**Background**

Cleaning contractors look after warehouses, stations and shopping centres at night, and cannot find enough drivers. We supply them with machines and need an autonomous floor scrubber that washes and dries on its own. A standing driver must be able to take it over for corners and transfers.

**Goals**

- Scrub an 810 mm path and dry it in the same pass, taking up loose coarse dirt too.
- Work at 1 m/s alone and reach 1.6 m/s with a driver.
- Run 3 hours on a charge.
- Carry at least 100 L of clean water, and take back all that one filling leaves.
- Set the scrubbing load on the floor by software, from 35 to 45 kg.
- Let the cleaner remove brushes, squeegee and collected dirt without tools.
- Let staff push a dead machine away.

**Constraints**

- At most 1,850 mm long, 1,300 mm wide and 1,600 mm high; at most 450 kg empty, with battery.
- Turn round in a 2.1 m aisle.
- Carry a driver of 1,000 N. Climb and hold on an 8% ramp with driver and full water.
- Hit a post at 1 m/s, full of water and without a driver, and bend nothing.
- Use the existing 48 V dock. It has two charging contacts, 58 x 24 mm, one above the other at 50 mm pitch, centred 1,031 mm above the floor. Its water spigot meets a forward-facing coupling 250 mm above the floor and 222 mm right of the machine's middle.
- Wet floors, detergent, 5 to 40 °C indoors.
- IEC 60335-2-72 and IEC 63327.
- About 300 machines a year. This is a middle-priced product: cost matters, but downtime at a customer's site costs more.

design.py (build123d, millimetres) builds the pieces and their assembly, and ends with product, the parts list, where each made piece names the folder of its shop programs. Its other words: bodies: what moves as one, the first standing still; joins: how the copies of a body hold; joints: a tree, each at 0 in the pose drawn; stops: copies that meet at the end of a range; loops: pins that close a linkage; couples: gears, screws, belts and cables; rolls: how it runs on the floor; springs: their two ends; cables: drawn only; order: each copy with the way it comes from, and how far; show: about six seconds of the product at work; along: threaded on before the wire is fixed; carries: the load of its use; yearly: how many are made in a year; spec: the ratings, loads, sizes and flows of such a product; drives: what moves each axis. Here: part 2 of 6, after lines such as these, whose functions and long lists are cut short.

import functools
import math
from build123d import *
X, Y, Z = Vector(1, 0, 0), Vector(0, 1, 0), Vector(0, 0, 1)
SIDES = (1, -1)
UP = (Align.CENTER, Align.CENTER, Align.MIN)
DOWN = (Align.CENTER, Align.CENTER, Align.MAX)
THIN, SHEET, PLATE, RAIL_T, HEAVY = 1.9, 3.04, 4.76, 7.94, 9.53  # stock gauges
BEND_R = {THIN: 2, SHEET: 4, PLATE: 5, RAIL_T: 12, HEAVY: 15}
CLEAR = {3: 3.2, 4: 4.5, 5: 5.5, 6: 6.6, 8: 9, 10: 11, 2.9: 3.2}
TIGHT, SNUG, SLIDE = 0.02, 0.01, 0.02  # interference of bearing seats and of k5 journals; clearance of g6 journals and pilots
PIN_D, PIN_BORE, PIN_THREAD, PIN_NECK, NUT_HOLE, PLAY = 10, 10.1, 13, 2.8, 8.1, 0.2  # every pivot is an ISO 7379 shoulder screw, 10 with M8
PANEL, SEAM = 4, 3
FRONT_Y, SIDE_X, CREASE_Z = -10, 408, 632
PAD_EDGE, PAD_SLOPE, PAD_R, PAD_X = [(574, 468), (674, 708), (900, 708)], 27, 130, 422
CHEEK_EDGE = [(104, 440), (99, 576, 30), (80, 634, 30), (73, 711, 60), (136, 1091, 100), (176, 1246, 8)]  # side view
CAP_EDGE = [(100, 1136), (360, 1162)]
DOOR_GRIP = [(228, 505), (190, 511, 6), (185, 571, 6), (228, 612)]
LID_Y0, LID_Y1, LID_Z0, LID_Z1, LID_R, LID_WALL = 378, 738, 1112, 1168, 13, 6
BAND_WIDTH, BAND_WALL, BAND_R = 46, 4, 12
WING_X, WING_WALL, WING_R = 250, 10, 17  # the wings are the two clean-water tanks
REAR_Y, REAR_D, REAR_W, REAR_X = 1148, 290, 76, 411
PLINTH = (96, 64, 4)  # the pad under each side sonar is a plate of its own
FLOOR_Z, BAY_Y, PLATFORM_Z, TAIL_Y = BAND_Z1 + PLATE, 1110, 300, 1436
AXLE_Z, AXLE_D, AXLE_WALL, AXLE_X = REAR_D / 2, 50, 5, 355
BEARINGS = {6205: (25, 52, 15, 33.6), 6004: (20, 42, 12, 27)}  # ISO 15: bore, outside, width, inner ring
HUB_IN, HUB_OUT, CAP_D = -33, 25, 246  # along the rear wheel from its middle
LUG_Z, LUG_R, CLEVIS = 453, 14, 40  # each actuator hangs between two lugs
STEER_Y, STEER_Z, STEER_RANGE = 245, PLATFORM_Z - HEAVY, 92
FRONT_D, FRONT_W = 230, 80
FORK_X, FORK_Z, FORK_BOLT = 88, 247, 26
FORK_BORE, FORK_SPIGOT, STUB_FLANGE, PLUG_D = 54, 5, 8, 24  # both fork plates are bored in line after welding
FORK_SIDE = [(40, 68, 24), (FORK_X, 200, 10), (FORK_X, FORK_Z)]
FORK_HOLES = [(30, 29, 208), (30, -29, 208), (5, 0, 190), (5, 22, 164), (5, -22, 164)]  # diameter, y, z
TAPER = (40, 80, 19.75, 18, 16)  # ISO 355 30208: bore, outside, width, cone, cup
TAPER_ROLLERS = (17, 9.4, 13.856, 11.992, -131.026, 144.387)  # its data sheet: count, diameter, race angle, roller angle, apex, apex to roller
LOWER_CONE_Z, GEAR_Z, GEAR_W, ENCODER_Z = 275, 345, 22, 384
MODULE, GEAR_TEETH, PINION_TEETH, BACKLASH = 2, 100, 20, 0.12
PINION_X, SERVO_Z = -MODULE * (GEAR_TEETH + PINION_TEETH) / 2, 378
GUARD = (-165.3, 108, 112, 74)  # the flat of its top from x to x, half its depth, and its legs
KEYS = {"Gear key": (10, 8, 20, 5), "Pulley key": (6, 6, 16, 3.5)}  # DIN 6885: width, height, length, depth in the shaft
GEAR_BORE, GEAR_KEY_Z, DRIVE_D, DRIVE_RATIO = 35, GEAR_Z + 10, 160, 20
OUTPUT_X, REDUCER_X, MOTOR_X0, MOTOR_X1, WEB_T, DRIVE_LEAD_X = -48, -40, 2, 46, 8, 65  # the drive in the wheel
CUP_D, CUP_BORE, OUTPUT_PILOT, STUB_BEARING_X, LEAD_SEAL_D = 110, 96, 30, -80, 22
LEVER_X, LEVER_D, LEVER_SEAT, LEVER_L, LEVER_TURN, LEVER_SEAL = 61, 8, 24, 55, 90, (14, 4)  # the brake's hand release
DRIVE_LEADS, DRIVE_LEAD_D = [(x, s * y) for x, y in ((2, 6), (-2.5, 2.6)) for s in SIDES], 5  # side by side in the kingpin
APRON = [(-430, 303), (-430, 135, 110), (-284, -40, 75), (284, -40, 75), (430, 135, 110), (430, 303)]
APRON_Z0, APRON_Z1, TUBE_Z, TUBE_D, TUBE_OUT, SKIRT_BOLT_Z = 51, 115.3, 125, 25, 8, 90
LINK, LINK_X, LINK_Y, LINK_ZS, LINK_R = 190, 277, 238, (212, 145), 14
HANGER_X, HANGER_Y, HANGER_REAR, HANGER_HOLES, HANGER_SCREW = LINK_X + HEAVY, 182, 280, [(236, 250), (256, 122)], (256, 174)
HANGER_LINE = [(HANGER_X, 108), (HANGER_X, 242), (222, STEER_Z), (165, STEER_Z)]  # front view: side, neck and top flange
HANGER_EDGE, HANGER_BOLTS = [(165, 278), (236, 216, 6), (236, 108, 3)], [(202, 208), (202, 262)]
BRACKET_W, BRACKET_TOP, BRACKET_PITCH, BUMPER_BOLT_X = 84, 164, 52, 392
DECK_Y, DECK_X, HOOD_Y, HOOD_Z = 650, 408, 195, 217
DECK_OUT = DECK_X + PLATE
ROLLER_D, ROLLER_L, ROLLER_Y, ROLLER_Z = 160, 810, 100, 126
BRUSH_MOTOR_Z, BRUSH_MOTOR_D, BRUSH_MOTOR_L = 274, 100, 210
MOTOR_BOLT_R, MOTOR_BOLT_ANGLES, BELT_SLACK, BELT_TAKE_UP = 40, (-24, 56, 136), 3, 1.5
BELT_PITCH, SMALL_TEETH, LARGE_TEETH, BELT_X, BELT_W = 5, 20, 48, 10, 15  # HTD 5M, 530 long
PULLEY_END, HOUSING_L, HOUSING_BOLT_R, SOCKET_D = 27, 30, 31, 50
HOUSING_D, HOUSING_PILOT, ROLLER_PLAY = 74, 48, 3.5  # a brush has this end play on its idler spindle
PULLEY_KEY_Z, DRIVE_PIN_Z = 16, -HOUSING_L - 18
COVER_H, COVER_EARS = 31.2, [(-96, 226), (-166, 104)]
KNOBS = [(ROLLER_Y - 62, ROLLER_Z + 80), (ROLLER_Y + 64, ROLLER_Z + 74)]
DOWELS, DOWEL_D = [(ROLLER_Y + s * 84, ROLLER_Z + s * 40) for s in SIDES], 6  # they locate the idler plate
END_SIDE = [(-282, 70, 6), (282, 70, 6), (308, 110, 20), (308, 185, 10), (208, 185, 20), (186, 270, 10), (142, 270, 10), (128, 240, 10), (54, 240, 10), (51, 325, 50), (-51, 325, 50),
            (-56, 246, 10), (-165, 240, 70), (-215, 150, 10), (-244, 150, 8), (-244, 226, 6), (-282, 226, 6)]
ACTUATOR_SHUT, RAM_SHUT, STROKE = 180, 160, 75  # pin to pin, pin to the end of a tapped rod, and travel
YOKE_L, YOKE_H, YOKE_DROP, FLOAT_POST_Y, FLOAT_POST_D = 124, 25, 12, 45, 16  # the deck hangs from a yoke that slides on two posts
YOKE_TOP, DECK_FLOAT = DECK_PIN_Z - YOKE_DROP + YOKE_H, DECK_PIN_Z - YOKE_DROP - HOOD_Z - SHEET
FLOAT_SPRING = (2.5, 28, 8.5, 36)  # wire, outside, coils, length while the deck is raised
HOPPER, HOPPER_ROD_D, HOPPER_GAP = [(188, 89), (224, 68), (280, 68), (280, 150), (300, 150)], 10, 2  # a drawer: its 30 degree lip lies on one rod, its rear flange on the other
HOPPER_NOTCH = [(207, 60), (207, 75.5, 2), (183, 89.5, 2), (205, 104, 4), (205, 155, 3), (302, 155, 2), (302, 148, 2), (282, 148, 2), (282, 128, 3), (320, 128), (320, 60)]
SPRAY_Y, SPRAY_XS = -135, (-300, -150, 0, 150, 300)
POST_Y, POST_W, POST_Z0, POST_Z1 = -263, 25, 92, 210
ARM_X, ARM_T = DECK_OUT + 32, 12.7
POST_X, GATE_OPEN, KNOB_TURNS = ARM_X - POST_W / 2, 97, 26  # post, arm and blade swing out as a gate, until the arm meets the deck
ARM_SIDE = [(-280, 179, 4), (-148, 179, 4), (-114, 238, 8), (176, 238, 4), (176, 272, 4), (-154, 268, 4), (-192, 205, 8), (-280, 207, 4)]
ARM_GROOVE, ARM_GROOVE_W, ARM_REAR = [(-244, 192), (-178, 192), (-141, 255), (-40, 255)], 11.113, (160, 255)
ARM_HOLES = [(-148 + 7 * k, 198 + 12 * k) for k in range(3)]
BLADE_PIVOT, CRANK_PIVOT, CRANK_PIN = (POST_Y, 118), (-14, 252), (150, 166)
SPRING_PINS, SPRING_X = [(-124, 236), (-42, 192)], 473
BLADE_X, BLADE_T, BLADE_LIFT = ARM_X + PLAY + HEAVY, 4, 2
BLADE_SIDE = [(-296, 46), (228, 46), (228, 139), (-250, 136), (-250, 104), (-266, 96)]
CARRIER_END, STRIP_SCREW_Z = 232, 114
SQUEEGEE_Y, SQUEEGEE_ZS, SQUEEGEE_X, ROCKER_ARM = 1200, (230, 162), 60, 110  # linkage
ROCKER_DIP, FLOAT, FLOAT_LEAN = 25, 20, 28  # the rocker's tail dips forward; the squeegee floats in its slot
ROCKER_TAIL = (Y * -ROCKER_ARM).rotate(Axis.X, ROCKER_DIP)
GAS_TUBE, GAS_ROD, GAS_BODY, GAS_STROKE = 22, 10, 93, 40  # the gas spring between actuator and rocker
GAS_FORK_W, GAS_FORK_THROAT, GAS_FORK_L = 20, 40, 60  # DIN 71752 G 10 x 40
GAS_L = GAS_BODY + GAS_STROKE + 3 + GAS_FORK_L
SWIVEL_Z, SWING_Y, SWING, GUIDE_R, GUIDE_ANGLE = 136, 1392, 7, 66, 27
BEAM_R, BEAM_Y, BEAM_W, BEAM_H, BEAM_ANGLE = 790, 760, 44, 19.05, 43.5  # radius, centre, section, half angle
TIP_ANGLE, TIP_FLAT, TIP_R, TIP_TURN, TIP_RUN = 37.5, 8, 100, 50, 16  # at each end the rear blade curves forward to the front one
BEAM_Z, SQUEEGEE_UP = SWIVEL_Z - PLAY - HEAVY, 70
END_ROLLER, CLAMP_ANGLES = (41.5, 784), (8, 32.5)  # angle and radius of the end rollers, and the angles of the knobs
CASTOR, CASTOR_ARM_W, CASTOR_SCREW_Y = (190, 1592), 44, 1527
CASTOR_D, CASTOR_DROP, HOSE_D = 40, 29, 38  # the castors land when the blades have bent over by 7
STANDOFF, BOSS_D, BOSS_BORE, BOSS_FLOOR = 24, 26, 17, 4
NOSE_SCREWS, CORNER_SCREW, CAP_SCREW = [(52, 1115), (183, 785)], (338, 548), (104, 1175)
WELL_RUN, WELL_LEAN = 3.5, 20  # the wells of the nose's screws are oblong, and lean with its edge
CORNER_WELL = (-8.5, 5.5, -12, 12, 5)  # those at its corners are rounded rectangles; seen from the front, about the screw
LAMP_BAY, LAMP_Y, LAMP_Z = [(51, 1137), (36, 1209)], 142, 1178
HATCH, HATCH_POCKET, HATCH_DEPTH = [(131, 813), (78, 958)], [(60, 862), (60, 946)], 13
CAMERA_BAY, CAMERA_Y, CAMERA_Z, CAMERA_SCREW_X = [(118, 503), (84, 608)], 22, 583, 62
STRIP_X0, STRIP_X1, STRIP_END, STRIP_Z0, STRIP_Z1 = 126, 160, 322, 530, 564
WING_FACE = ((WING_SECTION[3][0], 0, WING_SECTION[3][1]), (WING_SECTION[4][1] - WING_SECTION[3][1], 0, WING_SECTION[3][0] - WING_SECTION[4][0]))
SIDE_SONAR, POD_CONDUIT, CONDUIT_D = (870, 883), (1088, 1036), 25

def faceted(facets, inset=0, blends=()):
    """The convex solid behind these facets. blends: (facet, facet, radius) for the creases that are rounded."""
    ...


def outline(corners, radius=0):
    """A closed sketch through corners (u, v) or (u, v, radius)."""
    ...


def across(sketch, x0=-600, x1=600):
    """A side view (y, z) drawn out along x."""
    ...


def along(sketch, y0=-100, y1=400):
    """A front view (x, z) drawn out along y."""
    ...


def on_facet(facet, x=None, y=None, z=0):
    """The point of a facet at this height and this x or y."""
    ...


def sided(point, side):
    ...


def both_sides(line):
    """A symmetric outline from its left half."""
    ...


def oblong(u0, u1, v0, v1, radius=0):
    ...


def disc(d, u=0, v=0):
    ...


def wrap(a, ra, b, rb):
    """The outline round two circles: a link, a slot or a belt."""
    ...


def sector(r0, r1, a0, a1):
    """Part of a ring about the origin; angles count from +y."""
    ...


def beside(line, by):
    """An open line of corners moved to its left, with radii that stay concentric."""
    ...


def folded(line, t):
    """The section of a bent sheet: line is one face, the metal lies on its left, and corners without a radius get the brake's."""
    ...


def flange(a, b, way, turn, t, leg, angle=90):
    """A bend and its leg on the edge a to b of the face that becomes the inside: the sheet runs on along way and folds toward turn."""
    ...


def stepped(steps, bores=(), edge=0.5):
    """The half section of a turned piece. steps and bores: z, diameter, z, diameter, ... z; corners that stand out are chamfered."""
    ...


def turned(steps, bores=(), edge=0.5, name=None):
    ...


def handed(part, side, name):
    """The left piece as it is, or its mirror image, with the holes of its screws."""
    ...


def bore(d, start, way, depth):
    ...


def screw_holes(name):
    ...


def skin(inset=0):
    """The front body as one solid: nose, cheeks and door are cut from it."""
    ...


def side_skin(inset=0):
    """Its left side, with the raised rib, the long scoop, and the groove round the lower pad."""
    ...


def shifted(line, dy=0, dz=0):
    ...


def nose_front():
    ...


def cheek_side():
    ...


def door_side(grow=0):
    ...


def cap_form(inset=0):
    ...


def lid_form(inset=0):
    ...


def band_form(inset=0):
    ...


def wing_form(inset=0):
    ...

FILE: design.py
def make_rear_wheel():
    r, w, rim, seat, width = REAR_D / 2, REAR_W / 2, CAP_D / 2, (BEARINGS[6205][1] - TIGHT) / 2, BEARINGS[6205][2]
    with BuildPart() as wheel:
        revolve(Plane.XZ * outline([(seat, HUB_IN), (38, HUB_IN), (38, -8, 6), (112, -8, 6), (112, -w), (r, -w, 8), (r, w, 8), (132, w), (132, w - 2), (rim + 1.5, w - 2), (rim + 1.5, w - 8), (rim - 2.8, w - 8),
                                    (rim - 2.8, w - 6.2), (rim - 2.25, w - 5.25), (rim - 3.5, w - 2), (112, w - 2), (112, 4, 6), (38, 4, 6), (38, HUB_OUT), (seat, HUB_OUT), (seat, HUB_OUT - width), (23, HUB_OUT - width), (23, HUB_IN + width), (seat, HUB_IN + width)]), Axis.Z)
    return wheel.part


def make_wheel_cap():
    """A flat disc with a slanting groove; the bead in its skirt snaps over the wheel's collar."""
    r = CAP_D / 2
    with BuildPart() as cap:
        revolve(Plane.XZ * outline([(r - 2, -6), (r + 0.2, -6), (r - 0.2, 3.5, 2), (r - 14, 7.5, 20), (0, 7.5), (0, 4.7), (r - 14, 4.7), (r - 2.5, 1.5), (r - 2.2, -3.2), (r - 2.8, -4.2)]), Axis.Z)
        extrude(Plane.XY.offset(7.5) * wrap((-19, -92), 2, (19, 92), 2), -1, mode=Mode.SUBTRACT)
    return cap.part


def make_wheel_spacer():
    length = HUB_OUT - HUB_IN - 2 * BEARINGS[6205][2]
    return turned((0, 32, length), (0, 25.3, length))


def make_axle_washer():
    return turned((0, 30, 2.5), (0, 10.5, 2.5), 0)


# ---- Steering
def fork_plate(name):
    with BuildPart() as plate:
        extrude(outline(both_sides(FORK_SIDE)), HEAVY)
        extrude([*(disc(*spot) for spot in FORK_HOLES), disc(FORK_BORE, 0, FRONT_D / 2)], HEAVY, mode=Mode.SUBTRACT)
        add(screw_holes(name), mode=Mode.SUBTRACT)
    return plate.part


def make_fork_plate():
    return fork_plate("Fork plate")


def make_bearing_plate():
    return fork_plate("Bearing plate")


def make_fork_bridge():
    """The motor's leads lie in the slot, clear of the tyre."""
    with BuildPart() as bridge:
        with BuildSketch(Plane.XY.offset(FORK_Z - HEAVY)):
            Rectangle(2 * FORK_X, 2 * FORK_X)
            add(wrap((0, 0), 15, (DRIVE_LEAD_X, 0), 10), mode=Mode.SUBTRACT)
        extrude(amount=HEAVY)
        add(screw_holes("Fork bridge"), mode=Mode.SUBTRACT)
    return bridge.part


def make_lead_guard():
    """It closes the slot against what the tyre throws up."""
    with BuildPart() as guard:
        with BuildSketch():
            add([oblong(-18, 46, -16, 16, 4), oblong(35, 46, -27, 27, 4)])
        extrude(amount=THIN)
        add(screw_holes("Lead guard"), mode=Mode.SUBTRACT)
    return guard.part


def key_path(key, z, square=False):
    """From where to where the cutter runs; it runs on past a square end."""
    width, _, length, _ = KEYS[key]
    return z - (length - width) / 2, z + (length - width * (not square)) / 2


def keyway(key, d, z, square=False):
    """The seat of a parallel key in a shaft along z, open toward +x."""
    (width, _, _, depth), (z0, z1) = KEYS[key], key_path(key, z, square)
    return Solid.extrude(Plane.YZ.offset(d / 2 - depth) * wrap((0, z0), width / 2, (0, z1), width / 2), X * 10)


def make_key(key, square=False):
    (width, height, length, _), (z0, z1) = KEYS[key], key_path(key, 0, square)
    with BuildPart() as piece:
        extrude(Plane.YZ * wrap((0, z0), width / 2, (0, z1), width / 2), height)
        if square:
            split(bisect_by=Plane.XY.offset(length / 2), keep=Keep.BOTTOM)
    return piece.part


def make_kingpin():
    """Both cones slide on, so that the nut sets their preload."""
    top, seat = GEAR_Z + GEAR_W, keyway("Gear key", GEAR_BORE, GEAR_KEY_Z, True)
    with BuildPart() as pin:
        revolve(stepped((FORK_Z, 88, FORK_Z + 12, 52, LOWER_CONE_Z, TAPER[0] - SLIDE, GEAR_Z - 1.5, GEAR_BORE - SLIDE, top - 3, 30, top + 12, 25 - 0.06, ENCODER_Z + 11), (FORK_Z, 48, FORK_Z + 5, 30, FORK_Z + 14, 18, ENCODER_Z + 11)), Axis.Z)
        add([seat, seat.rotate(Axis.Z, 180), *screw_holes("Kingpin")], mode=Mode.SUBTRACT)
    return pin.part


def make_kingpin_housing():
    _, outside, width, *_ = TAPER
    z0, z1 = LOWER_CONE_Z - 12, GEAR_Z - 3
    return turned((z0, 100, STEER_Z - 11, 138, STEER_Z, 100, z1), (z0, outside - TIGHT, LOWER_CONE_Z + width, 70, GEAR_Z - width, outside - TIGHT, z1), 1, "Kingpin housing")


def make_taper_cup():
    (_, outside, _, _, cup), (_, _, angle, _, apex, _) = TAPER, TAPER_ROLLERS
    race = lambda z: (0.04 + (z - apex) * math.tan(math.radians(angle)), z)
    with BuildPart() as ring:
        revolve(Plane.XZ * outline([race(0), (outside / 2, 0, 1.5), (outside / 2, cup), race(cup)]), Axis.Z)
    return ring.part


def make_taper_cone():
    """The inner ring with its rollers and cage."""
    (bore_d, outside, width, cone, _), (count, roller, angle, lean, apex, middle) = TAPER, TAPER_ROLLERS
    tan = lambda degrees: math.tan(math.radians(degrees))
    long, low, high = 0.68 * cone, width - 0.87 * cone, width - 0.19 * cone
    r0, r1 = ((z - apex) * tan(2 * lean - angle) + 0.05 for z in (low, high))
    cage, flare = (bore_d + outside) / 4 + 0.2 * roller, 0.41 * cone * tan(lean)
    with BuildPart() as ring:
        with Locations((0, 0, (low + high) / 2)):
            Cone(cage - flare, cage + flare, 0.82 * cone)
            Cone(cage - flare - 0.12 * roller, cage + flare - 0.12 * roller, 0.82 * cone, mode=Mode.SUBTRACT)
        with Locations(*[Rot(0, 0, 360 * k / count) * Pos(0, 0, apex) * Rot(0, lean, 0) * Pos(0, 0, middle) for k in range(count)]):
            Cone((middle - long / 2) * tan(angle - lean), (middle + long / 2) * tan(angle - lean), long)
        revolve(Plane.XZ * outline([(bore_d / 2, width - cone), (r0 + 0.12 * roller, width - cone), (r0 + 0.12 * roller, low), (r0, low), (r1, high), (r1 + 0.35 * roller, high),
                                    (r1 + 0.35 * roller, width), (bore_d / 2, width, 1.5)]), Axis.Z)
    return ring.part


def make_kingpin_seal():
    return turned((0, TAPER[1] + 0.3, 10), (0, 52, 3, 72, 10), 0)


def gear_outline(teeth):
    """Involute teeth, 20 degrees, with one tooth on +x."""
    pitch = MODULE * teeth / 2
    base, root, tip = pitch * math.cos(math.radians(20)), pitch - 1.25 * MODULE, pitch + MODULE
    involute = lambda r: math.tan(math.acos(min(base / r, 1))) - math.acos(min(base / r, 1))
    half = lambda r: math.degrees((math.pi * MODULE / 2 - BACKLASH) / (2 * pitch) + involute(pitch) - involute(r))
    spot = lambda k, s, r: (X * r).rotate(Axis.Z, 360 * k / teeth + s * half(r))
    foot, edges = max(base, root), []
    for k in range(teeth):
        edges += [Edge.make_three_point_arc(*(spot(k, s, r) for r in (foot, pitch, tip))) for s in SIDES]
        edges += [Edge.make_line(spot(k, s, root), spot(k, s, foot)) for s in SIDES if foot > root]
        edges += [Edge.make_line(spot(k, -1, tip), spot(k, 1, tip)), Edge.make_line(spot(k, 1, root), spot(k + 1, -1, root))]
    return Face(Wire(edges))


def gear_blank(teeth, bore_d):
    return turned((0, MODULE * (teeth + 2), GEAR_W), (0, bore_d, GEAR_W))


def spur(teeth, bore_d, key_w, key_to, keys):
    with BuildPart() as gear:
        extrude(gear_outline(teeth), GEAR_W, dir=Z)
        revolve(stepped((0, MODULE * (teeth + 2) + 0.04, GEAR_W), (0, bore_d, GEAR_W)), Axis.Z, mode=Mode.INTERSECT)
        extrude(oblong(key_to * (1 - keys), key_to, -key_w / 2, key_w / 2), GEAR_W, mode=Mode.SUBTRACT)
    return gear.part


GEAR, PINION = (GEAR_TEETH, GEAR_BORE, 10, 20.8, 2), (PINION_TEETH, 14, 5, 9.3, 1)  # teeth, bore, DIN 6885 keyway, number of keys


def make_steering_gear():
    return spur(*GEAR)


def make_steering_pinion():
    return spur(*PINION)


def make_kingpin_nut():
    with BuildPart() as nut:
        revolve(stepped((0, 45, 7), (0, 30, 7)), Axis.Z)
        with PolarLocations(22.5, 4):
            Box(4, 5, 14, mode=Mode.SUBTRACT)
    return nut.part


def make_servo_bracket():
    rise = SERVO_Z - PLATFORM_Z
    with BuildPart() as bracket:
        extrude(Plane.YZ.offset(-46) * folded([(-112, 0), (-72, 0), (-72, rise), (72, rise), (72, 0), (112, 0)], PLATE), 84)
        extrude(Plane.XY.offset(rise) * oblong(30, 84, -44, 44, 6), PLATE)
        add([bore(50.3, Z * rise, Z, PLATE), *screw_holes("Servo bracket")], mode=Mode.SUBTRACT)
    return bracket.part


def make_gear_guard():
    """A hood over both gears; it lies on the servo's bracket and lifts out through the floor."""
    x0, x1, y, leg = GUARD
    corners = [Vector(x0, -y), Vector(x1, -y), Vector(x1, y), Vector(x0, y)]
    with BuildPart() as guard:
        extrude(oblong(x0, x1, -y, y), THIN)
        for a, b in zip(corners, corners[1:] + corners[:1]):
            way = (b - a).normalized()
            add(flange(a + way, b - way, way.cross(Z), -Z, THIN, leg))
        extrude(outline([(PINION_X - 40, -40, 6), (40, -40, 39), (40, 40, 39), (PINION_X - 40, 40, 6)]), THIN, mode=Mode.SUBTRACT)
        add(screw_holes("Gear guard"), mode=Mode.SUBTRACT)
    return guard.part


def make_steering_servo():
    with BuildPart() as servo:
        Cylinder(25, 4, align=DOWN)
        extrude(oblong(-38, 38, -38, 38, 6), 7)
        Cylinder(30, 70, align=UP)
        extrude(Plane.XY.offset(70) * oblong(-30, 30, -30, 30, 8), 95)
        add([bore(14.2, -Z * 4, Z, 34), *screw_holes("Steering servo")], mode=Mode.SUBTRACT)
    return servo.part


def make_servo_shaft():
    end = GEAR_Z - SERVO_Z - PLATE
    with BuildPart() as shaft:
        revolve(stepped((end, PINION[1] + 0.02, 29)), Axis.Z)
        extrude(Plane.XY.offset(end + 2) * oblong(0, 9, -2.5, 2.5), 16)
        add(screw_holes("Servo shaft"), mode=Mode.SUBTRACT)
    return shaft.part


def make_pinion_washer():
    return turned((0, 18, 2), (0, 5.5, 2), 0)


def make_encoder_ring():
    return turned((0, 64, 10), (0, 25, 10))


def make_encoder_reader():
    with BuildPart() as reader:
        extrude(oblong(-22, 0, -20, 20, 2), 12)
        add(screw_holes("Encoder reader"), mode=Mode.SUBTRACT)
    return reader.part


# ---- The drive in the front wheel; z is the axle
def make_traction_motor():
    return turned((MOTOR_X0, DRIVE_D, MOTOR_X1, CUP_BORE - 2 * SLIDE, MOTOR_X1 + 3), (MOTOR_X0, 17.1, MOTOR_X0 + 8, 101, MOTOR_X1 - 8, 17.1, MOTOR_X1, 80, MOTOR_X1 + 3), name="Traction motor")


def make_traction_rotor():
    return turned((-26, 17, MOTOR_X0 + 9, 100, MOTOR_X1 - 9, 17, MOTOR_X1 + 4, 60, MOTOR_X1 + 8, 10, MOTOR_X1 + 26))


def make_traction_reducer():
    return turned((REDUCER_X, DRIVE_D, MOTOR_X0), (REDUCER_X, 104.1, REDUCER_X + 10, 130.1, MOTOR_X0 - 6, 18, MOTOR_X0))


def make_traction_output():
    return turned((OUTPUT_X, 104, REDUCER_X + 10.1, 130, MOTOR_X0 - 6.1), (OUTPUT_X, OUTPUT_PILOT, OUTPUT_X + 6, 0, -27, 17.4, MOTOR_X0 - 6.1), name="Traction output")


def make_traction_brake():
    with BuildPart() as brake:
        revolve(stepped((MOTOR_X1, 76, MOTOR_X1 + 21), (MOTOR_X1, 18, MOTOR_X1 + 3.8, 61, MOTOR_X1 + 8.2, 11, MOTOR_X1 + 21)), Axis.Z)
        add(bore(LEVER_D + 0.1, (0.1 - LEVER_SEAT, 0, LEVER_X), -X, 20), mode=Mode.SUBTRACT)
    return brake.part


def make_brake_lever():
    """It hangs behind the bumper. A quarter turn outward takes its cam past centre and holds the brake open, so that a dead machine can be pushed."""
    arm = DRIVE_D / 2 + 2
    with BuildPart() as lever:
        revolve(stepped((LEVER_SEAT, LEVER_D, arm + 7)), Axis.Z)
        extrude(Plane.XY.offset(arm) * wrap((0, 0), 8, (LEVER_L, 0), 6), 6)
    return lever.part


def make_lever_seal():
    outside, width = LEVER_SEAL
    return turned((-width, outside + 0.3, 0), (-width, LEVER_D + 3, -1.5, LEVER_D, 0), 0)


def make_traction_encoder():
    return turned((MOTOR_X1 + 21, 40, MOTOR_X1 + 29), (MOTOR_X1 + 21, 11, MOTOR_X1 + 27, 0, MOTOR_X1 + 29))


def make_motor_cup():
    end = FORK_X + FORK_SPIGOT
    return turned((MOTOR_X1, DRIVE_D - 2, MOTOR_X1 + 6, CUP_D, FORK_X, FORK_BORE - 2 * SLIDE, end), (MOTOR_X1, CUP_BORE, FORK_X - 11, PLUG_D, end), name="Motor cup")


def make_blanking_plug():
    return turned((-8, PLUG_D + 0.8, 0, 44, 7), (-8, PLUG_D - 5, 0, 0, 7), 1)


def make_lead_seal():
    with BuildPart() as seal:
        revolve(stepped((-8, LEAD_SEAL_D + 1.6, 0, LEAD_SEAL_D + 4, 3)), Axis.Z)
        with Locations(*DRIVE_LEADS):
            Hole(DRIVE_LEAD_D / 2)
    return seal.part


def make_front_wheel():
    r, w, web = FRONT_D / 2, FRONT_W / 2, OUTPUT_X - WEB_T
    with BuildPart() as wheel:
        revolve(Plane.XZ * outline([(15, web), (88, web), (96, -w), (r, -w, 5), (r, w, 5), (85, w), (85, OUTPUT_X), (15, OUTPUT_X)]), Axis.Z)
        with Locations((0, 0, w), (0, 0, -w)), PolarLocations(r, 16, 11.25):
            Box(5, 5, 56, mode=Mode.SUBTRACT)
        add(screw_holes("Front wheel"), mode=Mode.SUBTRACT)
    return wheel.part


def make_wheel_stub():
    web = OUTPUT_X - WEB_T
    return turned((STUB_BEARING_X - 1, 20 + SNUG, STUB_BEARING_X + BEARINGS[6004][2], 26, web - 6, 98, web, OUTPUT_PILOT - SLIDE, OUTPUT_X + 5), name="Wheel stub")


def make_stub_housing():
    """It goes through the fork from outside. The bearing floats in it, so the fork's width puts no load on the reducer."""
    face, mouth = -FORK_X - HEAVY, STUB_BEARING_X + BEARINGS[6004][2] + 2
    return turned((face - STUB_FLANGE, 92, face, FORK_BORE - 2 * SLIDE, mouth), (face - STUB_FLANGE, PLUG_D, STUB_BEARING_X - 4, BEARINGS[6004][1] + SLIDE, mouth), name="Stub housing")


# ---- Bumper
def hanger(side, name):
    """It stands edge-on to a knock all the way up; its face is welded on in front."""
    with BuildPart() as piece:
        extrude(Plane.XZ.offset(-HANGER_REAR) * folded(HANGER_LINE, HEAVY), HANGER_REAR - HANGER_Y - HEAVY)
    return handed(piece.part, side, name)


def make_hanger_left():
    return hanger(1, "Hanger left")


def make_hanger_right():
    return hanger(-1, "Hanger right")


def make_hanger_face():
    foot, *bends, tip = HANGER_LINE
    with BuildPart() as face:
        extrude(Plane.XZ * outline([foot, *((*corner, HEAVY + BEND_R[HEAVY]) for corner in bends), tip, *HANGER_EDGE]), HEAVY / 2, both=True)
        extrude([Plane.XZ * disc(5, *spot) for spot in HANGER_HOLES], HEAVY / 2, both=True, mode=Mode.SUBTRACT)
        add(screw_holes("Hanger face"), mode=Mode.SUBTRACT)
    return face.part


def make_bumper_bracket():
    with BuildPart() as bracket:
        extrude(Plane.XZ * folded([(HANGER_X, BRACKET_TOP), (HANGER_X, APRON_Z1), (BUMPER_BOLT_X + 16, APRON_Z1)], RAIL_T), BRACKET_W / 2, both=True)
        add([bore(CLEAR[8], (HANGER_X, 0, LINK_ZS[1]), X, RAIL_T), *screw_holes("Bumper bracket")], mode=Mode.SUBTRACT)  # the middle hole clears a link's pivot
    return bracket.part


def make_apron():
    with BuildPart() as apron:
        extrude(Plane.XY.offset(APRON_Z0) * folded(APRON, SHEET), APRON_Z1 - APRON_Z0)
        add(screw_holes("Apron"), mode=Mode.SUBTRACT)
    return apron.part


def make_bumper_plate():
    inner = [(HANGER_X + 4, APRON[0][1]), (HANGER_X + 4, 110, 30), (225, 53, 30)]  # 90 deep across the front, against a post between the screws
    with BuildPart() as plate:
        extrude(outline([*beside(APRON, SHEET), *both_sides(inner)]), PLATE)
        extrude([outline([(s * 325, 140), (s * 372, 195), (s * 372, 270), (s * 325, 270)], 8) for s in SIDES], PLATE, mode=Mode.SUBTRACT)
        add(screw_holes("Bumper plate"), mode=Mode.SUBTRACT)
    return plate.part


def make_bumper_tube():
    line = beside(APRON, -TUBE_OUT)
    path = Wire(outline(line).edges().sort_by(Axis.Y)[:-1])
    with BuildPart() as tube:
        with BuildSketch(Plane(line[0][:2], z_dir=-Y)):
            Circle(TUBE_D / 2)
            Circle(TUBE_D / 2 - 2.5, mode=Mode.SUBTRACT)
        sweep(path=path)
    return tube.part


def make_tube_plug():
    return turned((-12, TUBE_D - 4.92, 0, TUBE_D, 4), edge=1.5)


def make_skirt():
    with BuildPart() as skirt:
        extrude(Plane.XY.offset(APRON_Z0) * folded(APRON[::-1], 2), 54)
        extrude(Plane.XY.offset(APRON_Z0) * folded(APRON[::-1], 7), 25)
        extrude(Plane.XY.offset(5) * folded(beside(APRON[::-1], 1), 5), APRON_Z0 - 5)
        add(screw_holes("Skirt"), mode=Mode.SUBTRACT)
    return skirt.part


# ---- Scrub deck
def make_hood():
    with BuildPart() as hood:
        extrude(Plane.YZ * folded([(-HOOD_Y, 72), (-HOOD_Y, 180), (-158, HOOD_Z), (158, HOOD_Z), (HOOD_Y, 180)], SHEET), DECK_X, both=True)
        add([*(bore(8, (x, SPRAY_Y, HOOD_Z), Z, SHEET) for x in SPRAY_XS), *screw_holes("Hood")], mode=Mode.SUBTRACT)
    return hood.part


def deck_end(side, name):
    """One roller is driven at this end; the other comes out through it. The motor slides in slots to tension its belt."""
    view, motor = Plane.YZ.offset(DECK_X), Vector(0, BRUSH_MOTOR_Z)
    way = (motor - Vector(-side * ROLLER_Y, ROLLER_Z)).normalized()
    seats = [(motor, 40.3), *((motor + sided((X * MOTOR_BOLT_R).rotate(Axis.Z, a), side), CLEAR[6]) for a in MOTOR_BOLT_ANGLES)]
    slots = [view * wrap(p - way * BELT_SLACK, d / 2, p + way * BELT_TAKE_UP, d / 2) for p, d in seats]
    with BuildPart() as plate:
        extrude(view * outline(END_SIDE), PLATE)
        extrude([view * disc(HOUSING_PILOT, -side * ROLLER_Y, ROLLER_Z), view * disc(ROLLER_D + 4, side * ROLLER_Y, ROLLER_Z), *slots], PLATE, mode=Mode.SUBTRACT)
        if side > 0:
            extrude(view * outline(HOPPER_NOTCH), PLATE, mode=Mode.SUBTRACT)
    return handed(plate.part, side, name)


def make_deck_end_left():
    return deck_end(1, "Deck end left")


def make_deck_end_right():
    return deck_end(-1, "Deck end right")


def make_link_lug():
    wall, pin = -HOOD_Y - SHEET, LINK_Y + LINK - DECK_Y
    with BuildPart() as lug:
        extrude(Plane.YZ * outline([(wall, 110), (wall, 181.3), (wall + 30, 211.3), (wall + 12, LINK_ZS[0] + 18, 10), (pin - 16, LINK_ZS[0] + 18, 14), (pin - 16, LINK_ZS[1] - 16, 14)]), PLATE)
        add(screw_holes("Link lug"), mode=Mode.SUBTRACT)
    return lug.part


def make_lift_yoke():
    """A bar along z. The rod's eye stands in its middle, so the pin bears on both sides."""
    with BuildPart() as yoke:
        Box(CLEVIS, YOKE_H, YOKE_L)
        add(screw_holes("Lift yoke"), mode=Mode.SUBTRACT)
    return yoke.part


def make_yoke_bush():
    return turned((0, FLOAT_POST_D + 2 + 2 * TIGHT, YOKE_H), (0, FLOAT_POST_D + 0.1, YOKE_H), 0.3)


def make_float_post():
    """Its shoulder lies on the yoke while the deck is raised; the spring presses up under its head."""
    seat = YOKE_TOP + FLOAT_SPRING[3]
    return turned((HOOD_Z + SHEET, FLOAT_POST_D - 0.05, YOKE_TOP, 22, seat, 32, seat + 5), name="Float post")


def make_float_spring():
    wire, outside, coils, length = FLOAT_SPRING
    path = Edge.make_helix(length / coils, length, (outside - wire) / 2)
    with BuildPart() as spring:
        sweep(Plane(path @ 0, z_dir=path % 0) * disc(wire), path, is_frenet=True)
        Box(2 * outside, 2 * outside, length, align=UP, mode=Mode.INTERSECT)
    return spring.part


def make_hood_doubler():
    with BuildPart() as plate:
        extrude(oblong(-40, 40, -65, 65, 10), PLATE)
        add(screw_holes("Hood doubler"), mode=Mode.SUBTRACT)
    return plate.part


def link(*more):
    with BuildPart() as bar:
        with BuildSketch(Plane.YZ):
            add([wrap((0, 0), LINK_R, (LINK, 0), LINK_R), *more])
        extrude(amount=HEAVY)
        add([bore(PIN_D + 2, Y * y, X, HEAVY) for y in (0, LINK)], mode=Mode.SUBTRACT)
    return bar.part


def make_link():
    return link()


def make_rocker():
    """The pin only pushes on the slot's end, so the squeegee lies on the floor by its own weight and rides up over a step."""
    seat, half = Vector(ROCKER_TAIL.Y, ROCKER_TAIL.Z), (PIN_BORE + PLAY) / 2
    end = seat - (X * FLOAT).rotate(Axis.Z, -FLOAT_LEAN)
    with BuildPart() as rocker:
        add(link(wrap((0, 0), LINK_R + 1, seat, LINK_R - 1), wrap(seat, LINK_R, end, LINK_R)))
        extrude(Plane.YZ * wrap(seat, half, end, half), HEAVY, mode=Mode.SUBTRACT)
    return rocker.part


def make_bush():
    return turned((0, PIN_D + 2 + 2 * TIGHT, 9.5), (0, PIN_D + 0.06, 9.5), 0.3)

def make_actuator_body():
    with BuildPart() as body:
        extrude(Plane.XZ * wrap((0, 0), 10, (0, 20), 10), 9.75, both=True)
        extrude(Plane.XY.offset(17) * wrap((0, 0), 22, (-38, 0), 22), 28)
        add([bore(33, Z * 45, Z, 110), bore(38, (-38, 0, 45), Z, 58)])
        add([bore(19.2, Z * 48, Z, 107), bore(PIN_BORE, -Y * 10, Y, 20)], mode=Mode.SUBTRACT)
    return body.part


def make_actuator_rod():
    with BuildPart() as rod:
        revolve(stepped((50 - ACTUATOR_SHUT, 19, 11)), Axis.Z)
        extrude(Plane.XZ * disc(PIN_BORE), 10, both=True, mode=Mode.SUBTRACT)
    return rod.part


def make_tapped_rod():
    return turned((50 - RAM_SHUT, 19, 0), name="Tapped rod")


def make_gas_spring_tube():
    return turned((-10, 8, 0, GAS_TUBE, GAS_BODY), (-10, 0, 8, GAS_ROD + 0.1, GAS_BODY))


def make_gas_spring_rod():
    """Its fork straddles the rocker, so the pin bears on both sides."""
    half = GAS_FORK_W / 2
    with BuildPart() as rod:
        revolve(stepped((GAS_STROKE + 9 - GAS_L, GAS_ROD, -GAS_FORK_L, 18, -GAS_FORK_THROAT)), Axis.Z)
        extrude(Plane.XZ * outline(both_sides([(half, -GAS_FORK_THROAT - 5), (half, 12, 8)])), half, both=True)
        extrude(Plane.XY.offset(-GAS_FORK_THROAT) * oblong(-half, half, -half / 2, half / 2), GAS_FORK_L, mode=Mode.SUBTRACT)
        add(screw_holes("Gas spring rod"), mode=Mode.SUBTRACT)
    return rod.part


def make_brush_motor():
    return turned((-BRUSH_MOTOR_L, BRUSH_MOTOR_D - 8, 25 - BRUSH_MOTOR_L, BRUSH_MOTOR_D, 0, 40, 3), (-BRUSH_MOTOR_L, 0, -195, 12.1, -170, 57, -30, 12.1, 3), 1, "Brush motor")


def make_brush_rotor():
    with BuildPart() as rotor:
        revolve(stepped((-194, 12, -169, 56, -31, 12.02, PULLEY_END)), Axis.Z)
        extrude(Plane.XY.offset(BELT_X) * oblong(0, 7.5, -2, 2), BELT_W)
    return rotor.part


def pulley_radius(teeth):
    return teeth * BELT_PITCH / math.tau - 0.57


def pulley(teeth, bore_d, hub_z, key_w, key_to):
    r = pulley_radius(teeth)
    with BuildPart() as wheel:
        revolve(stepped((hub_z, 26, BELT_X - 2, 2 * r + 6, BELT_X - 0.5, 2 * r, PULLEY_END - 1.5, 2 * r + 6, PULLEY_END), (hub_z, bore_d, PULLEY_END), 0.3), Axis.Z)
        with Locations((0, 0, BELT_X - 0.5)), PolarLocations(r - 0.5, teeth):
            Cylinder(1.55, BELT_W + 1, align=UP, mode=Mode.SUBTRACT)
        extrude(oblong(0, key_to, -key_w / 2, key_w / 2), PULLEY_END, mode=Mode.SUBTRACT)
    return wheel.part


def make_motor_pulley():
    return pulley(SMALL_TEETH, 12, 5, 4, 7.8)


def make_roller_pulley():
    return pulley(LARGE_TEETH, 20.05, 0, 6, 12.6)


def make_belt():
    small, large = pulley_radius(SMALL_TEETH), pulley_radius(LARGE_TEETH)
    with BuildPart() as belt:
        for back, mode in ((1.8, Mode.ADD), (0.02, Mode.SUBTRACT)):
            extrude(wrap((0, BRUSH_MOTOR_Z), small + back, (-ROLLER_Y, ROLLER_Z), large + back), BELT_W, mode=mode)
    return belt.part


def belt_cover_form(inset=0):
    with BuildPart() as cover:
        extrude(wrap((0, BRUSH_MOTOR_Z), 29 - inset, (-ROLLER_Y, ROLLER_Z), 54 - inset), COVER_H - inset, taper=2)
        fillet(cover.edges().group_by(Axis.Z)[-1], 5 - inset)
    return cover.part


def make_belt_cover():
    with BuildPart() as cover:
        add(belt_cover_form())
        for ear, root in zip(COVER_EARS, ((-60, 198), (-ROLLER_Y, ROLLER_Z))):
            extrude(wrap(ear, 8, root, 12), 2.5)
        add([belt_cover_form(2), *screw_holes("Belt cover")], mode=Mode.SUBTRACT)
    return cover.part


def make_roller_housing():
    _, outside, width, _ = BEARINGS[6004]
    return turned((-HOUSING_L, HOUSING_D, 0, HOUSING_PILOT - PLAY, 3), (-HOUSING_L, outside - TIGHT, width - HOUSING_L, 37, -width, outside - TIGHT, 3), name="Roller housing")


def make_spindle_spacer():
    """As long as the housing's shoulder: the end screw clamps the inner rings through it, not through the balls."""
    length = HOUSING_L - 2 * BEARINGS[6004][2]
    return turned((0, 26, length), (0, 20.1, length), 0.3)


def spindle_section(end):
    return stepped((-HOUSING_L - 33, SOCKET_D - 0.3, -HOUSING_L - 3, 26, -HOUSING_L, 20 + SNUG, end - 0.5))


def make_drive_spindle():
    with BuildPart() as spindle:
        revolve(spindle_section(PULLEY_END), Axis.Z)
        add([keyway("Pulley key", 20, PULLEY_KEY_Z), bore(8, (0, -30, DRIVE_PIN_Z), Y, 60), *screw_holes("Drive spindle")], mode=Mode.SUBTRACT)
    return spindle.part


def make_idler_spindle():
    with BuildPart() as spindle:
        revolve(spindle_section(0), Axis.Z)
        add(screw_holes("Idler spindle"), mode=Mode.SUBTRACT)
    return spindle.part


def make_drive_pin():
    return turned((0, 8, 70))


def make_spindle_washer():
    return turned((0, 24, 2), (0, 8.4, 2), 0)


def make_roller():
    """Rows of bristles on a hollow core; the +z end has the slotted drive socket."""
    end, drive, idle = ROLLER_L / 2, DECK_X - HOUSING_L - 33.3, DECK_OUT - HOUSING_L - 33.3 - ROLLER_PLAY
    with BuildPart() as roller:
        revolve(stepped((-end, ROLLER_D, end), (-end, HOUSING_D + 6, -idle - 30, SOCKET_D, -idle, 40, drive, SOCKET_D, drive + 30, HOUSING_D + 6, end), 1), Axis.Z)
        extrude([Plane.XY.offset(-end) * sector(48, ROLLER_D, a + 10, a + 20) for a in range(0, 360, 30)], ROLLER_L, dir=Z, mode=Mode.SUBTRACT)
        extrude(Plane.XY.offset(drive + 9) * oblong(-4.1, 4.1, -36, 36), 24, mode=Mode.SUBTRACT)
    return roller.part


def make_idler_plate():
    with BuildPart() as plate:
        with BuildSketch():
            add([disc(ROLLER_D + 24, ROLLER_Y, ROLLER_Z), *(wrap(knob, 13, (ROLLER_Y, ROLLER_Z), 40) for knob in KNOBS), *(wrap(dowel, 10, (ROLLER_Y, ROLLER_Z), 40) for dowel in DOWELS)])
            add([oblong(0, 200, 0, 70), disc(HOUSING_PILOT, ROLLER_Y, ROLLER_Z)], mode=Mode.SUBTRACT)
        extrude(amount=PLATE)
        add(screw_holes("Idler plate"), mode=Mode.SUBTRACT)
    return plate.part


def make_plate_dowel():
    with BuildPart() as dowel:
        Cylinder(DOWEL_D / 2, 10, align=UP)
        Cylinder(DOWEL_D / 2 + 2 * TIGHT, 4.5, align=UP)  # the ridges beside its grooves
        chamfer([dowel.edges().filter_by(GeomType.CIRCLE).sort_by(Axis.Z)[k] for k in (0, -1)], 0.6)
    return dowel.part


def make_hopper():
    end, low = HOPPER_GAP + SHEET + BEND_R[SHEET] - DECK_X, HOPPER[1][1]
    heel, wall = HOPPER[1][0] + 6, low + SHEET + BEND_R[SHEET]
    with BuildPart() as hopper:
        add(across(folded(HOPPER, SHEET), end, DECK_OUT))
        add(flange((end, heel, low + SHEET), (end, 270, low + SHEET), -X, Z, SHEET, 70))
        extrude(Plane.YZ.offset(HOPPER_GAP - DECK_X) * outline([(heel, wall + 4), (heel, wall + 70), (208, wall + 70, 3), (208, wall + 9, 3)]), SHEET)
        add([bore(6, (x, 250, low), Z, SHEET) for x in range(-320, 321, 80)], mode=Mode.SUBTRACT)
    return hopper.part


def make_hopper_face():
    """It stops on the deck's end. Its tab is the handle, and the shut gate stands before the tab and keeps the hopper in."""
    low, knee = HOPPER[1][1], DECK_OUT + SHEET
    with BuildPart() as face:
        extrude(Plane.YZ.offset(DECK_OUT) * outline([(196, low, 2), (296, low, 6), (296, 162, 6), (224, 162, 4), (224, 100), (196, 100, 4)]), SHEET)
        add(flange((knee, 224, 104), (knee, 224, 152), -Y, X, SHEET, ARM_X - HOPPER_GAP - knee - BEND_R[SHEET]))
        extrude(Plane.YZ.offset(DECK_OUT) * oblong(238, 274, 126, 150, 10), SHEET, mode=Mode.SUBTRACT)
    return face.part


def make_hopper_rod():
    return turned((-DECK_X, HOPPER_ROD_D, DECK_X), edge=0)


def make_spray_bar():
    with BuildPart() as bar:
        extrude(oblong(-345, 345, -10, 10, 4), 4)
        extrude(oblong(-320, 320, -10, 10), 20)
        add(bore(8, (-60, 0, 20), Z, 14))
        add([bore(10, (-310, 0, 11), X, 620), bore(6, (-60, 0, 11), Z, 23), *(bore(3, X * x, Z, 11) for x in SPRAY_XS), *screw_holes("Spray bar")], mode=Mode.SUBTRACT)
    return bar.part


# ---- Side blades
def make_blade_post():
    with BuildPart() as post:
        extrude(Plane.XY.offset(POST_Z0) * oblong(-POST_W / 2, POST_W / 2, -POST_W / 2, POST_W / 2, 3), POST_Z1 - POST_Z0)
        add(screw_holes("Blade post"), mode=Mode.SUBTRACT)
    return post.part


def make_gate_lug():
    with BuildPart() as lug:
        extrude(outline([(DECK_OUT - POST_X, -12), (12, -12, 11.5), (12, 12, 11.5), (DECK_OUT - POST_X, 12)]), HEAVY)
        Hole(PIN_BORE / 2)
    return lug.part


def make_arm_spacer():
    return turned((0, 22, ARM_X - DECK_OUT), name="Arm spacer")


def side_arm(side, name):
    with BuildPart() as arm:
        extrude(Plane.YZ.offset(ARM_X) * outline(ARM_SIDE), ARM_T)
        for a, b in zip(ARM_GROOVE, ARM_GROOVE[1:]):
            extrude(Plane.YZ.offset(ARM_X + ARM_T) * wrap(a, ARM_GROOVE_W / 2, b, ARM_GROOVE_W / 2), -2, mode=Mode.SUBTRACT)
        add([bore(6, (ARM_X, *SPRING_PINS[0]), X, ARM_T), *(bore(7, (ARM_X, *spot), X, ARM_T) for spot in ARM_HOLES)], mode=Mode.SUBTRACT)
    return handed(arm.part, side, name)


def make_side_arm_left():
    return side_arm(1, "Side arm left")


def make_side_arm_right():
    return side_arm(-1, "Side arm right")


def make_crank():
    """The slot's ends stop the blade's float."""
    pin, hub = Vector(*CRANK_PIN), Vector(*CRANK_PIVOT)
    knee, upper = (CRANK_PIN[0] - 22, 214), tuple(pin + (hub - pin).normalized() * 8)[:2]
    with BuildPart() as crank:
        with BuildSketch(Plane.YZ):
            add([wrap(CRANK_PIVOT, 17, knee, 15), wrap(knee, 14, CRANK_PIN, 20), wrap(CRANK_PIVOT, 16, SPRING_PINS[1], 11)])
            add([disc(PIN_BORE, *CRANK_PIVOT), disc(6, *SPRING_PINS[1]), wrap(CRANK_PIN, PIN_D / 2 + 0.1, upper, PIN_D / 2 + 0.1)], mode=Mode.SUBTRACT)
        extrude(amount=HEAVY)
    return crank.part


def make_blade_carrier():
    y, z = CRANK_PIN
    with BuildPart() as carrier:
        extrude(Plane.YZ * outline([(POST_Y - 16, 97, 6), (CARRIER_END, 97, 4), (CARRIER_END, 142, 4), (y + 24, 142, 6), (y + 12, z + 14, 10), (y - 12, z + 14, 10), (y - 24, 142, 6), (POST_Y - 16, 139, 6)]), HEAVY)
        add([bore(PIN_BORE, (0, *BLADE_PIVOT), X, HEAVY), *screw_holes("Blade carrier")], mode=Mode.SUBTRACT)
    return carrier.part


def make_side_blade():
    with BuildPart() as blade:
        extrude(Plane.YZ * outline(BLADE_SIDE, 1), BLADE_T)
        add(screw_holes("Side blade"), mode=Mode.SUBTRACT)
    return blade.part


def make_clamp_strip():
    with BuildPart() as strip:
        extrude(Plane.YZ * oblong(-250, 228, 99, 129, 2), PLATE)
        add(screw_holes("Clamp strip"), mode=Mode.SUBTRACT)
    return strip.part


def make_spring_pin():
    return turned((-22, 6, -1.2, 4, 1.2, 6, 3), edge=0.3)


def make_blade_spring():
    length = math.dist(*SPRING_PINS)
    with BuildPart() as spring:
        revolve(stepped((14, 11, length - 14), (14, 0, 15.6, 7.8, length - 15.6, 0, length - 14), 0), Axis.Z)
        for z, way in ((2, 1), (length - 2, -1)):
            add([Solid.make_torus(4.8, 0.8, Plane((0, 0, z), z_dir=X)), bore(1.5, Z * (z + way * 4.8), Z * way, 8)])
    return spring.part


# ---- Squeegee
def make_pivot_plate():
    with BuildPart() as plate:
        extrude(Plane.YZ * outline([(BAY_Y + 2, 108, 30), (SQUEEGEE_Y + 20, 108, 30), (SQUEEGEE_Y + 20, PLATFORM_Z), (BAY_Y + 20, PLATFORM_Z), (BAY_Y + 20, 185, 20), (BAY_Y + 2, 155, 20)]), HEAVY)
        add([bore(AXLE_D + 0.3, (0, REAR_Y, AXLE_Z), X, HEAVY), *screw_holes("Pivot plate")], mode=Mode.SUBTRACT)
    return plate.part


def make_swivel_bracket():
    pin, top = SQUEEGEE_Y + LINK, SQUEEGEE_ZS[0] + 16
    with BuildPart() as bracket:
        add(along(folded([(-SQUEEGEE_X, top), (-SQUEEGEE_X, SWIVEL_Z), (SQUEEGEE_X, SWIVEL_Z), (SQUEEGEE_X, top)], PLATE), pin - 20, pin + 82))
        add([across(outline([(pin + 18, top), (pin + 82, SWIVEL_Z + 32), (pin + 82, top)])), *screw_holes("Swivel bracket")], mode=Mode.SUBTRACT)
    return bracket.part


def on_beam(angle, radius=BEAM_R, z=BEAM_Z):
    return Vector(0, BEAM_Y, z) + (Y * radius).rotate(Axis.Z, -angle)


def guide_pin(side, swing=0):
    return Vector(0, SWING_Y) + (Y * GUIDE_R).rotate(Axis.Z, side * GUIDE_ANGLE + swing)


def make_swing_plate():
    """The knobs' slots are open to the rear: a squeegee that catches on something pulls out of them, with its castors."""
    edge, end, notch = lambda angle, out: tuple(on_beam(angle, BEAM_R + out))[:2], CLAMP_ANGLES[1] + 1.5, CASTOR_ARM_W / 2 + 4
    half = [(48, SWING_Y - 22, 15), (84, 1472, 40), (*edge(19, -42), 300), (*edge(end, -17), 10), (*edge(end, 15), 10), (*edge(19, 22), 20), (*edge(CLAMP_ANGLES[0] - 2, 22), 20), (*edge(2, 32), 20)]
    with BuildPart() as plate:
        with BuildSketch():
            add(outline(both_sides(half)))
            add([disc(PIN_BORE, 0, SWING_Y), disc(32, 0, BEAM_Y + BEAM_R), *(wrap(guide_pin(s, -SWING), 5.8, guide_pin(s, SWING), 5.8) for s in SIDES)], mode=Mode.SUBTRACT)
            add([Pos(edge(s * angle, 0)) * wrap((0, 0), CLEAR[6] / 2, (0, 60), 5) for s in SIDES for angle in CLAMP_ANGLES], mode=Mode.SUBTRACT)
            add([Pos(s * CASTOR[0], CASTOR_SCREW_Y) * oblong(-notch, notch, -15, 80, 6) for s in SIDES], mode=Mode.SUBTRACT)
        extrude(amount=HEAVY)
    return plate.part


def make_castor_arm():
    with BuildPart() as arm:
        extrude(oblong(-CASTOR_ARM_W / 2, CASTOR_ARM_W / 2, CASTOR_SCREW_Y - CASTOR[1] - 12, 18, 6), HEAVY)
        add(screw_holes("Castor arm"), mode=Mode.SUBTRACT)
    return arm.part


def make_suction_stub():
    return turned((0, HOSE_D, 35), (0, HOSE_D - 6, 35), 0)


def curved(name, r0, thickness, z0, z1, angle=BEAM_ANGLE, notches=()):
    """A strip on the beam's arc, about its centre."""
    with BuildPart() as strip:
        extrude(Plane.XY.offset(z0) * sector(r0, r0 + thickness, -angle, angle), z1 - z0, dir=Z)
        for a in notches:
            extrude(Plane.XY.offset(z0) * sector(r0 - 1, r0 + thickness + 1, a - 0.25, a + 0.25), 14, dir=Z, mode=Mode.SUBTRACT)
        add(screw_holes(name), mode=Mode.SUBTRACT)
    return strip.part


def beam_back():
    """The beam's rear face about its centre, as a line of corners: the long arc, and the tips that turn forward."""
    r, tan = BEAM_R + BEAM_W / 2, lambda degrees: math.tan(math.radians(degrees))
    corner = Vector(TIP_FLAT + TIP_R * tan(TIP_TURN / 2), r)
    end = corner + (X * (TIP_R * tan(TIP_TURN / 2) + TIP_RUN)).rotate(Axis.Z, -TIP_TURN)
    (x0, y0, _), (x1, y1, _) = (p.rotate(Axis.Z, -TIP_ANGLE) for p in (corner, end))
    return [(-x1, y1), (-x0, y0, TIP_R), (0, r / math.cos(math.radians(TIP_ANGLE)), r), (x0, y0, TIP_R), (x1, y1)]


def make_squeegee_beam():
    with BuildPart() as beam:
        with BuildSketch(Plane.XY.offset(BEAM_Z - BEAM_H)):
            add(sector(BEAM_R - BEAM_W / 2, BEAM_R + BEAM_W, -BEAM_ANGLE - 0.8, BEAM_ANGLE + 0.8))
            add(outline([*beam_back(), (0, 0)]), mode=Mode.INTERSECT)
        extrude(amount=BEAM_H, dir=Z)
        add(screw_holes("Squeegee beam"), mode=Mode.SUBTRACT)
    return beam.part


def rear_strip(name, out, thickness, z0, z1):
    with BuildPart() as strip:
        extrude(Plane.XY.offset(z0) * folded(beside(beam_back(), out), thickness), z1 - z0)
        add(screw_holes(name), mode=Mode.SUBTRACT)
    return strip.part


def make_front_blade():
    return curved("Front blade", BEAM_R - BEAM_W / 2 - BLADE_T, BLADE_T, SQUEEGEE_UP, BEAM_Z - 0.5, BEAM_ANGLE + 2, range(-35, 36, 10))


def make_rear_blade():
    return rear_strip("Rear blade", 0, BLADE_T, SQUEEGEE_UP, BEAM_Z - 0.5)


def make_front_band():
    return curved("Front band", BEAM_R - BEAM_W / 2 - BLADE_T - THIN, THIN, BEAM_Z - 26, BEAM_Z - 1)


def make_rear_band():
    return rear_strip("Rear band", BLADE_T, THIN, BEAM_Z - 26, BEAM_Z - 1)


def make_end_roller():
    with BuildPart() as roller:
        revolve(stepped((0, 30, 12, 100, 39.6), (0, PIN_D + 0.2, 39.6), 2), Axis.Z)
        revolve(Plane.XZ * outline([(12, 40), (15, 35, 2), (38, 35, 2), (42, 40)]), Axis.Z, mode=Mode.SUBTRACT)
    return roller.part


def make_castor_fork():
    with BuildPart() as fork:
        extrude(Plane.YZ * outline([(-18, 0), (-9, -39, 8), (9, -39, 8), (18, 0)]), 13, both=True)
        extrude(Plane.YZ * oblong(-30, 30, -50, -3), 10.5, both=True, mode=Mode.SUBTRACT)
        add([bore(8, (0, 0, 0), Z, 20), bore(6, (-13, 0, -CASTOR_DROP), X, 26)])
    return fork.part


def make_castor_wheel():
    return turned((-10, CASTOR_D, 10), (-10, 6.2, 10), 2)


def make_hose_elbow():
    """A cuff over a 38 stub along z, turning to +x."""
    with BuildPart() as elbow:
        add([bore(46, Z * -20, Z, 66), bore(44, Z * 23, X, 50)])
        add([bore(HOSE_D - 2, Z * -20, Z, 20), bore(33, (0, 0, 0), Z, 41), bore(32, Z * 23, X, 50)], mode=Mode.SUBTRACT)
    return elbow.part


# ---- Covers
def rounded(facets, radius, inset=0, blends=()):
    with BuildPart() as body:
        add(faceted(facets, radius, blends))
        offset(amount=radius - inset, kind=Kind.ARC)
    return body.part


def shelled(form, wall, side, name):
    with BuildPart() as shell:
        add(form())
        add(form(wall), mode=Mode.SUBTRACT)
    return handed(shell.part, side, name)


def nose_windows():
    strips = [outline([(s * (STRIP_X1 - 0.3), STRIP_Z0, 5), (s * (STRIP_END + 0.5), STRIP_Z0, 12), (s * (STRIP_END + 0.5), STRIP_Z1, 12), (s * (STRIP_X0 - 0.3), STRIP_Z1, 5)]) for s in SIDES]
    wells = [Pos(s * x, z) * Rot(0, 0, s * WELL_LEAN) * wrap((0, -WELL_RUN), BOSS_BORE / 2, (0, WELL_RUN), BOSS_BORE / 2) for s in SIDES for x, z in NOSE_SCREWS]
    wells += [Pos(s * CORNER_SCREW[0], CORNER_SCREW[1]) * Rot(0, 0, 90 - 90 * s) * oblong(*CORNER_WELL) for s in SIDES]
    return [along(sketch) for sketch in (outline(both_sides(LAMP_BAY), 12), outline(both_sides(HATCH), 22), outline(both_sides(CAMERA_BAY), 6), *strips, *wells)]


def nose_rim():
    """Where the sides run steeply back, the trimmed edge is cut square so that it isn't sharp."""
    low, knee, high = shifted(CHEEK_EDGE[3:], -SEAM)
    return across(outline([low[:2], knee, high[:2], (300, high[1]), (300, low[1])]))


def make_nose():
    with BuildPart() as nose:
        add(skin())
        add([skin(PANEL), *nose_windows(), *screw_holes("Nose")], mode=Mode.SUBTRACT)
        add(along(nose_front()), mode=Mode.INTERSECT)
        add(nose_rim(), mode=Mode.SUBTRACT)
    return nose.part


def cheek_outline(side):
    return (cheek_side() - door_side(SEAM) - outline(DOOR_GRIP)).face() if side > 0 else cheek_side()


def door_outline():
    return (Sketch() + cheek_side() & door_side()).face()


def side_panel(sketch, side, name):
    with BuildPart() as panel:
        add(side_skin())
        add(side_skin(PANEL), mode=Mode.SUBTRACT)
        add(across(sketch, 71, 600), mode=Mode.INTERSECT)
    return handed(panel.solids().sort_by(SortBy.VOLUME)[-1], side, name)


def make_cheek_left():
    return side_panel(cheek_outline(1), 1, "Cheek left")


def make_cheek_right():
    return side_panel(cheek_outline(-1), -1, "Cheek right")


def make_door():
    return side_panel(door_outline(), 1, "Door")


def cap_front():
    """The opening that the nose fills."""
    return across(outline([(-50, 1000), (CHEEK_EDGE[-2][0], 1000), CHEEK_EDGE[-2][:2], CHEEK_EDGE[-1], (-50, CHEEK_EDGE[-1][1] + 5)]))


def cap_below():
    (y0, z0), (y1, z1) = CAP_EDGE
    return across(outline([(-50, 1000), (-50, z0), (y0, z0), (y1, z1), (y1 + 40, z1 + 70), (500, z1 + 70), (500, 1000)]))


def make_cap():
    with BuildPart() as cap:
        add(cap_form())
        add([cap_form(PANEL), cap_front(), cap_below(), *screw_holes("Cap")], mode=Mode.SUBTRACT)
    return cap.part


def make_lid():
    return shelled(lid_form, LID_WALL, 1, "Lid")


def make_band():
    return shelled(band_form, BAND_WALL, 1, "Band")


def make_wing_left():
    return shelled(wing_form, WING_WALL, 1, "Wing left")


def make_wing_right():
    return shelled(wing_form, WING_WALL, -1, "Wing right")


def conduit_length(y, z):
    return round(on_facet(WING_FACE, y=y, z=z).X - WING_X - 2.5)


def pipe(d, length, wall=2):
    return turned((0, d, length), (0, d - 2 * wall, length), 0)


def make_sonar_conduit():
    return pipe(CONDUIT_D, conduit_length(*SIDE_SONAR))


def make_sonar_plinth():
    long, wide, thick = PLINTH
    with BuildPart() as plinth:
        extrude(oblong(-long / 2, long / 2, -wide / 2, wide / 2, 8), thick)
        add(screw_holes("Sonar plinth"), mode=Mode.SUBTRACT)
    return plinth.part


def make_pod_conduit():
    return pipe(CONDUIT_D, conduit_length(*POD_CONDUIT))


def boss(length, through=CLEAR[6], sunk=True):
    with BuildPart() as piece:
        revolve(stepped((0, BOSS_D, length)), Axis.Z)
        add([bore(through, (0, 0, 0), Z, length), *[bore(BOSS_BORE, Z * BOSS_FLOOR, Z, length)] * sunk], mode=Mode.SUBTRACT)
    return piece.part


def make_boss():
    return boss(STANDOFF - PANEL)


def make_long_boss():
    return boss(STANDOFF - PANEL + PAD_X - SIDE_X)


def make_blind_boss():
    return boss(STANDOFF - PANEL, 6, False)


# ---- Fittings on the nose
def upright(y):
    return (0, y, 0), (0, -1, 0)
